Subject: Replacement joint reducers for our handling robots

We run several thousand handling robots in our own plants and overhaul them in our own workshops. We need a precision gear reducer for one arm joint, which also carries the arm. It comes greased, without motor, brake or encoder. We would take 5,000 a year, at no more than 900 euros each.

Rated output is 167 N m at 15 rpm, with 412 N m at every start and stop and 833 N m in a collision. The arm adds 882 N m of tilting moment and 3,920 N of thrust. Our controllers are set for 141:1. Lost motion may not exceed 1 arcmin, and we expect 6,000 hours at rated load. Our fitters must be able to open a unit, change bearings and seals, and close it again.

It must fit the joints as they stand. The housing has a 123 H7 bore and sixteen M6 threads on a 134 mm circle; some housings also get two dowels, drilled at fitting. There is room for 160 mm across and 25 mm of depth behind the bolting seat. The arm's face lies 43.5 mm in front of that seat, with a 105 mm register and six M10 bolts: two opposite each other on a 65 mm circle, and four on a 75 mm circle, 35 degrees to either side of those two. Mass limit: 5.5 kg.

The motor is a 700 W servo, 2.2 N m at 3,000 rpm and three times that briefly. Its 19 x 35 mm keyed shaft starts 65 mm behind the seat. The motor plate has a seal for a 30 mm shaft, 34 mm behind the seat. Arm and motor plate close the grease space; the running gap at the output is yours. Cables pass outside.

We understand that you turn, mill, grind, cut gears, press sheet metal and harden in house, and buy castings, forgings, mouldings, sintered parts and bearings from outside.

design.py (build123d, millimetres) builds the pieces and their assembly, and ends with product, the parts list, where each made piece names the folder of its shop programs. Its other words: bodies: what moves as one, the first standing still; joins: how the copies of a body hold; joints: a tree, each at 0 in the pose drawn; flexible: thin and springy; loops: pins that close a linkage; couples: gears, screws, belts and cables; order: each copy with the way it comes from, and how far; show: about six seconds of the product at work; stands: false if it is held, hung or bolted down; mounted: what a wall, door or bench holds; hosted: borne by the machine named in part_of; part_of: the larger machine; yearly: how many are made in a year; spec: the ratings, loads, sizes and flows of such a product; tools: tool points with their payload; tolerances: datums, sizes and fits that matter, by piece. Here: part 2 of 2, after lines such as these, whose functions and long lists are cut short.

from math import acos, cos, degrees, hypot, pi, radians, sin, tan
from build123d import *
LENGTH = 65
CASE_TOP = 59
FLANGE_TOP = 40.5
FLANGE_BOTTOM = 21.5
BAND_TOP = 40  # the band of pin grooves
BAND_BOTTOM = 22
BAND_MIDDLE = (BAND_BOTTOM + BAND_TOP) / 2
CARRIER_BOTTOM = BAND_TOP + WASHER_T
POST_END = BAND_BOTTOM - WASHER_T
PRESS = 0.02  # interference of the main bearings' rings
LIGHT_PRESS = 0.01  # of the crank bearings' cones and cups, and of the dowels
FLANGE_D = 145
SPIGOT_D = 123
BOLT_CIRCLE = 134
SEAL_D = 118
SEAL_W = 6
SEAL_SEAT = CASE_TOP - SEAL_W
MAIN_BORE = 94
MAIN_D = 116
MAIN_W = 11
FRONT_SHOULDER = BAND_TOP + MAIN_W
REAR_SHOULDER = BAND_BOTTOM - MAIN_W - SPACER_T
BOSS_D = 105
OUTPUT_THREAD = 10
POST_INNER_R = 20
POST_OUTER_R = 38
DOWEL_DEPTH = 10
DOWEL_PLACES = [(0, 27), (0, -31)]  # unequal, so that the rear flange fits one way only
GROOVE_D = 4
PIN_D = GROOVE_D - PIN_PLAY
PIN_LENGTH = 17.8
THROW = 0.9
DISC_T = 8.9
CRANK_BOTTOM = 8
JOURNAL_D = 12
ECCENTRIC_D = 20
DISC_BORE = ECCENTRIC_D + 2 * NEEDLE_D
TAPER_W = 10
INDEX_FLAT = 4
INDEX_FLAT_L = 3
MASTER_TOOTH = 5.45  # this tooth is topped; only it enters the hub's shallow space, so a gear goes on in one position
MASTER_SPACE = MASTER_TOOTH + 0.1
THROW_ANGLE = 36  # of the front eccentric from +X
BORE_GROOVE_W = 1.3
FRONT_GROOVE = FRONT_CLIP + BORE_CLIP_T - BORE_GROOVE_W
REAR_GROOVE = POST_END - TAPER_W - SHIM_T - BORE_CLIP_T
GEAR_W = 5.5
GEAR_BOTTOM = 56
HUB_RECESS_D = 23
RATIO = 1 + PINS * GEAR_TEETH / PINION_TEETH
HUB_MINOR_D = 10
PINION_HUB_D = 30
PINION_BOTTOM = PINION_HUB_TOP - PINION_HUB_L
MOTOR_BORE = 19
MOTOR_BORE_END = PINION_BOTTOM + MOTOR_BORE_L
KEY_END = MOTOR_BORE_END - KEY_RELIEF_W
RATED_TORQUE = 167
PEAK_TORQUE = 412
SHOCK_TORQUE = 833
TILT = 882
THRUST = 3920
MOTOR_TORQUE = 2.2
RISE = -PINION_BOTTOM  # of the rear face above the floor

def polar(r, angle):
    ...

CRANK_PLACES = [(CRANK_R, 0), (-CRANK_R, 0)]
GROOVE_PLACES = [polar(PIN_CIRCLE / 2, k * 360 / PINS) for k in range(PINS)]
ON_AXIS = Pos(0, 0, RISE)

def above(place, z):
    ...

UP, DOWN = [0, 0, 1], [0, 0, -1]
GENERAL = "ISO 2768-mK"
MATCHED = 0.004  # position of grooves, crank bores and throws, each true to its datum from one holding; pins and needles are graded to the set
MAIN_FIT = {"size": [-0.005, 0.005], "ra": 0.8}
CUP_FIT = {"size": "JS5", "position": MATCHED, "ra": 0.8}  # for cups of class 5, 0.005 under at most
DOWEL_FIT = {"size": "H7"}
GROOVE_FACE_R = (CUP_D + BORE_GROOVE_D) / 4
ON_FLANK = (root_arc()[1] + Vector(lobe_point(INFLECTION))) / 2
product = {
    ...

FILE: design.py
    "tolerances": {
        "Case": {"general": GENERAL, "datums": [[FLANGE_D / 2 - 1, 0, FLANGE_BOTTOM], [(MAIN_D - PRESS) / 2, 0, BAND_TOP + MAIN_W / 2]],
                 "features": [*({"at": [SPIGOT_D / 2, 0, z], "size": "h7", "position": 0.03} for z in (FLANGE_TOP + 4, FLANGE_BOTTOM - 4)),
                              {"at": [FLANGE_D / 2 - 1, 0, FLANGE_TOP], "place": 0.02},
                              {"at": [(MAIN_D - PRESS) / 2, 0, BAND_TOP + MAIN_W / 2], **MAIN_FIT},
                              {"at": [(MAIN_D - PRESS) / 2, 0, BAND_BOTTOM - MAIN_W / 2], **MAIN_FIT, "position": 0.01},
                              *({"at": [MAIN_D / 2 - 2, 0, z], "place": 0.01} for z in (BAND_TOP, BAND_BOTTOM)),
                              *({"at": [x, y, BAND_MIDDLE], "d": GROOVE_D, "size": "JS5", "position": MATCHED, "ra": 0.4} for x, y in GROOVE_PLACES),
                              {"at": [SEAL_D / 2, 0, SEAL_SEAT + SEAL_W / 2], "size": "H8"}]},
        "Output carrier": {"general": GENERAL, "datums": [[MAIN_BORE / 2 + 2, 0, FRONT_SHOULDER], [(MAIN_BORE + PRESS) / 2, 0, BAND_TOP + MAIN_W / 2]],
                           "features": [{"at": [(MAIN_BORE + PRESS) / 2, 0, BAND_TOP + MAIN_W / 2], **MAIN_FIT},
                                        {"at": [0, POST_INNER_R + 2, POST_END], "place": 0.03},
                                        {"at": [0, BOSS_D / 2 - 5, LENGTH], "place": 0.01, "ra": 0.8},
                                        {"at": [BOSS_D / 2, 0, CASE_TOP], "size": "h6", "position": 0.02, "ra": 0.4},
                                        *({"at": [x, y, CARRIER_BOTTOM + TAPER_W / 2], **CUP_FIT} for x, y in CRANK_PLACES),
                                        *({"at": [x, y + GROOVE_FACE_R, FRONT_GROOVE + BORE_GROOVE_W], "place": 0.05} for x, y in CRANK_PLACES),
                                        *({"at": [x, y, POST_END + DOWEL_DEPTH / 2], **DOWEL_FIT} for x, y in DOWEL_PLACES)]},
        "Rear flange": {"general": GENERAL, "datums": [[MAIN_BORE / 2 + 2, 0, REAR_SHOULDER], [(MAIN_BORE + PRESS) / 2, 0, BAND_BOTTOM - MAIN_W / 2]],
                        "features": [{"at": [(MAIN_BORE + PRESS) / 2, 0, BAND_BOTTOM - MAIN_W / 2], **MAIN_FIT},
                                     {"at": [0, POST_INNER_R + 2, POST_END], "place": 0.03},
                                     *({"at": [x, y, POST_END - TAPER_W / 2], **CUP_FIT} for x, y in CRANK_PLACES),
                                     *({"at": [x, y + GROOVE_FACE_R, REAR_GROOVE], "place": 0.05} for x, y in CRANK_PLACES),
                                     *({"at": [x, y, POST_END - DOWEL_DEPTH / 2], **DOWEL_FIT} for x, y in DOWEL_PLACES)]},
        "Cycloid disc": {"general": GENERAL, "datums": [[0, POST_OUTER_R + 4, 0], *([x + DISC_BORE / 2, y, DISC_T / 2] for x, y in CRANK_PLACES)],
                         "features": [{"at": [0, POST_OUTER_R + 4, DISC_T], "place": 0.01},
                                      {"at": [ON_FLANK.X, ON_FLANK.Y, DISC_T / 2], "place": 0.003, "ra": 0.2},  # holds for the whole profile of all lobes
                                      *({"at": [x, y, DISC_T / 2], "size": "H5", "position": MATCHED, "ra": 0.2} for x, y in CRANK_PLACES)]},
        "Ring pin": {"general": GENERAL, "features": [{"at": [PIN_D / 2, 0, PIN_LENGTH / 2], "size": "js5", "ra": 0.2}]},
        "Crankshaft": {"general": GENERAL,
                       "datums": [[JOURNAL_D / 2 + 2, 0, BAND_TOP], [(JOURNAL_D + LIGHT_PRESS) / 2, 0, BAND_TOP + 4], [0, INDEX_FLAT, CRANK_BOTTOM + INDEX_FLAT_L / 2]],
                       "features": [*({"at": [(JOURNAL_D + LIGHT_PRESS) / 2, 0, z], "size": [-0.0025, 0.0025]} for z in (BAND_TOP + 4, BAND_BOTTOM - 4)),
                                    {"at": [JOURNAL_D / 2 + 2, 0, BAND_BOTTOM], "place": 0.05},
                                    {"at": [0, MASTER_TOOTH, GEAR_BOTTOM + GEAR_W / 2], "place": 0.04},
                                    *({"at": [*polar(side * (THROW + ECCENTRIC_D / 2), THROW_ANGLE), BAND_MIDDLE + side * DISC_T / 2], "size": "h5", "position": MATCHED, "ra": 0.2}
                                      for side in (1, -1))]},  # the two cranks are paired by their throws
        "Crank gear": {"general": GENERAL, "datums": [[HUB_RECESS_D / 2, 0, 0], [HUB_MINOR_D / 2, 0, GEAR_W / 2], [0, MASTER_SPACE, GEAR_W / 2]],
                       "features": [{"at": [HUB_RECESS_D / 2 + 2, 0, GEAR_W], "place": 0.02}]},
        "Input pinion": {"general": GENERAL, "datums": [[0, MOTOR_BORE / 2 + 2, PINION_BOTTOM], [0, MOTOR_BORE / 2, KEY_END - 5]],
                         "features": [{"at": [0, MOTOR_BORE / 2, KEY_END - 5], "size": "H7"},
                                      {"at": [PINION_HUB_D / 2, 0, MOTOR_BORE_END], "size": "h8", "position": 0.03, "ra": 0.4}]},
        "together": [["Output carrier", "Rear flange"]],  # reamed and ground as a screwed pair, and kept as one
    },
    "tools": [{"on": "Output carrier-1", "at": above(ON_AXIS, LENGTH), "payload_kg": THRUST / 9.8}],
    "spec": {
        "size": [FLANGE_D, FLANGE_D, RISE + LENGTH],  # 65 long without the pinion's hub
        "grams": 4700,
        "mates": [["Case-1", f"PCD {BOLT_CIRCLE}"], ["Output carrier-1", f"M{OUTPUT_THREAD}"]],
        "work": [{"drive": "input", "by": "motor", "out": "output", "travel": 360 / RATIO, "newtons": RATED_TORQUE * 1000, "rated": MOTOR_TORQUE * 1000}],
        "loads": [*({"joint": "output", "newton_metres": torque} for torque in (PEAK_TORQUE, SHOCK_TORQUE)),
                  *({"on": "Output carrier-1", "newtons": THRUST, "way": DOWN, "at": [0, arm, RISE + LENGTH]} for arm in (0, 1000 * TILT / THRUST))],  # off centre, it gives the rated tilt
    },
}
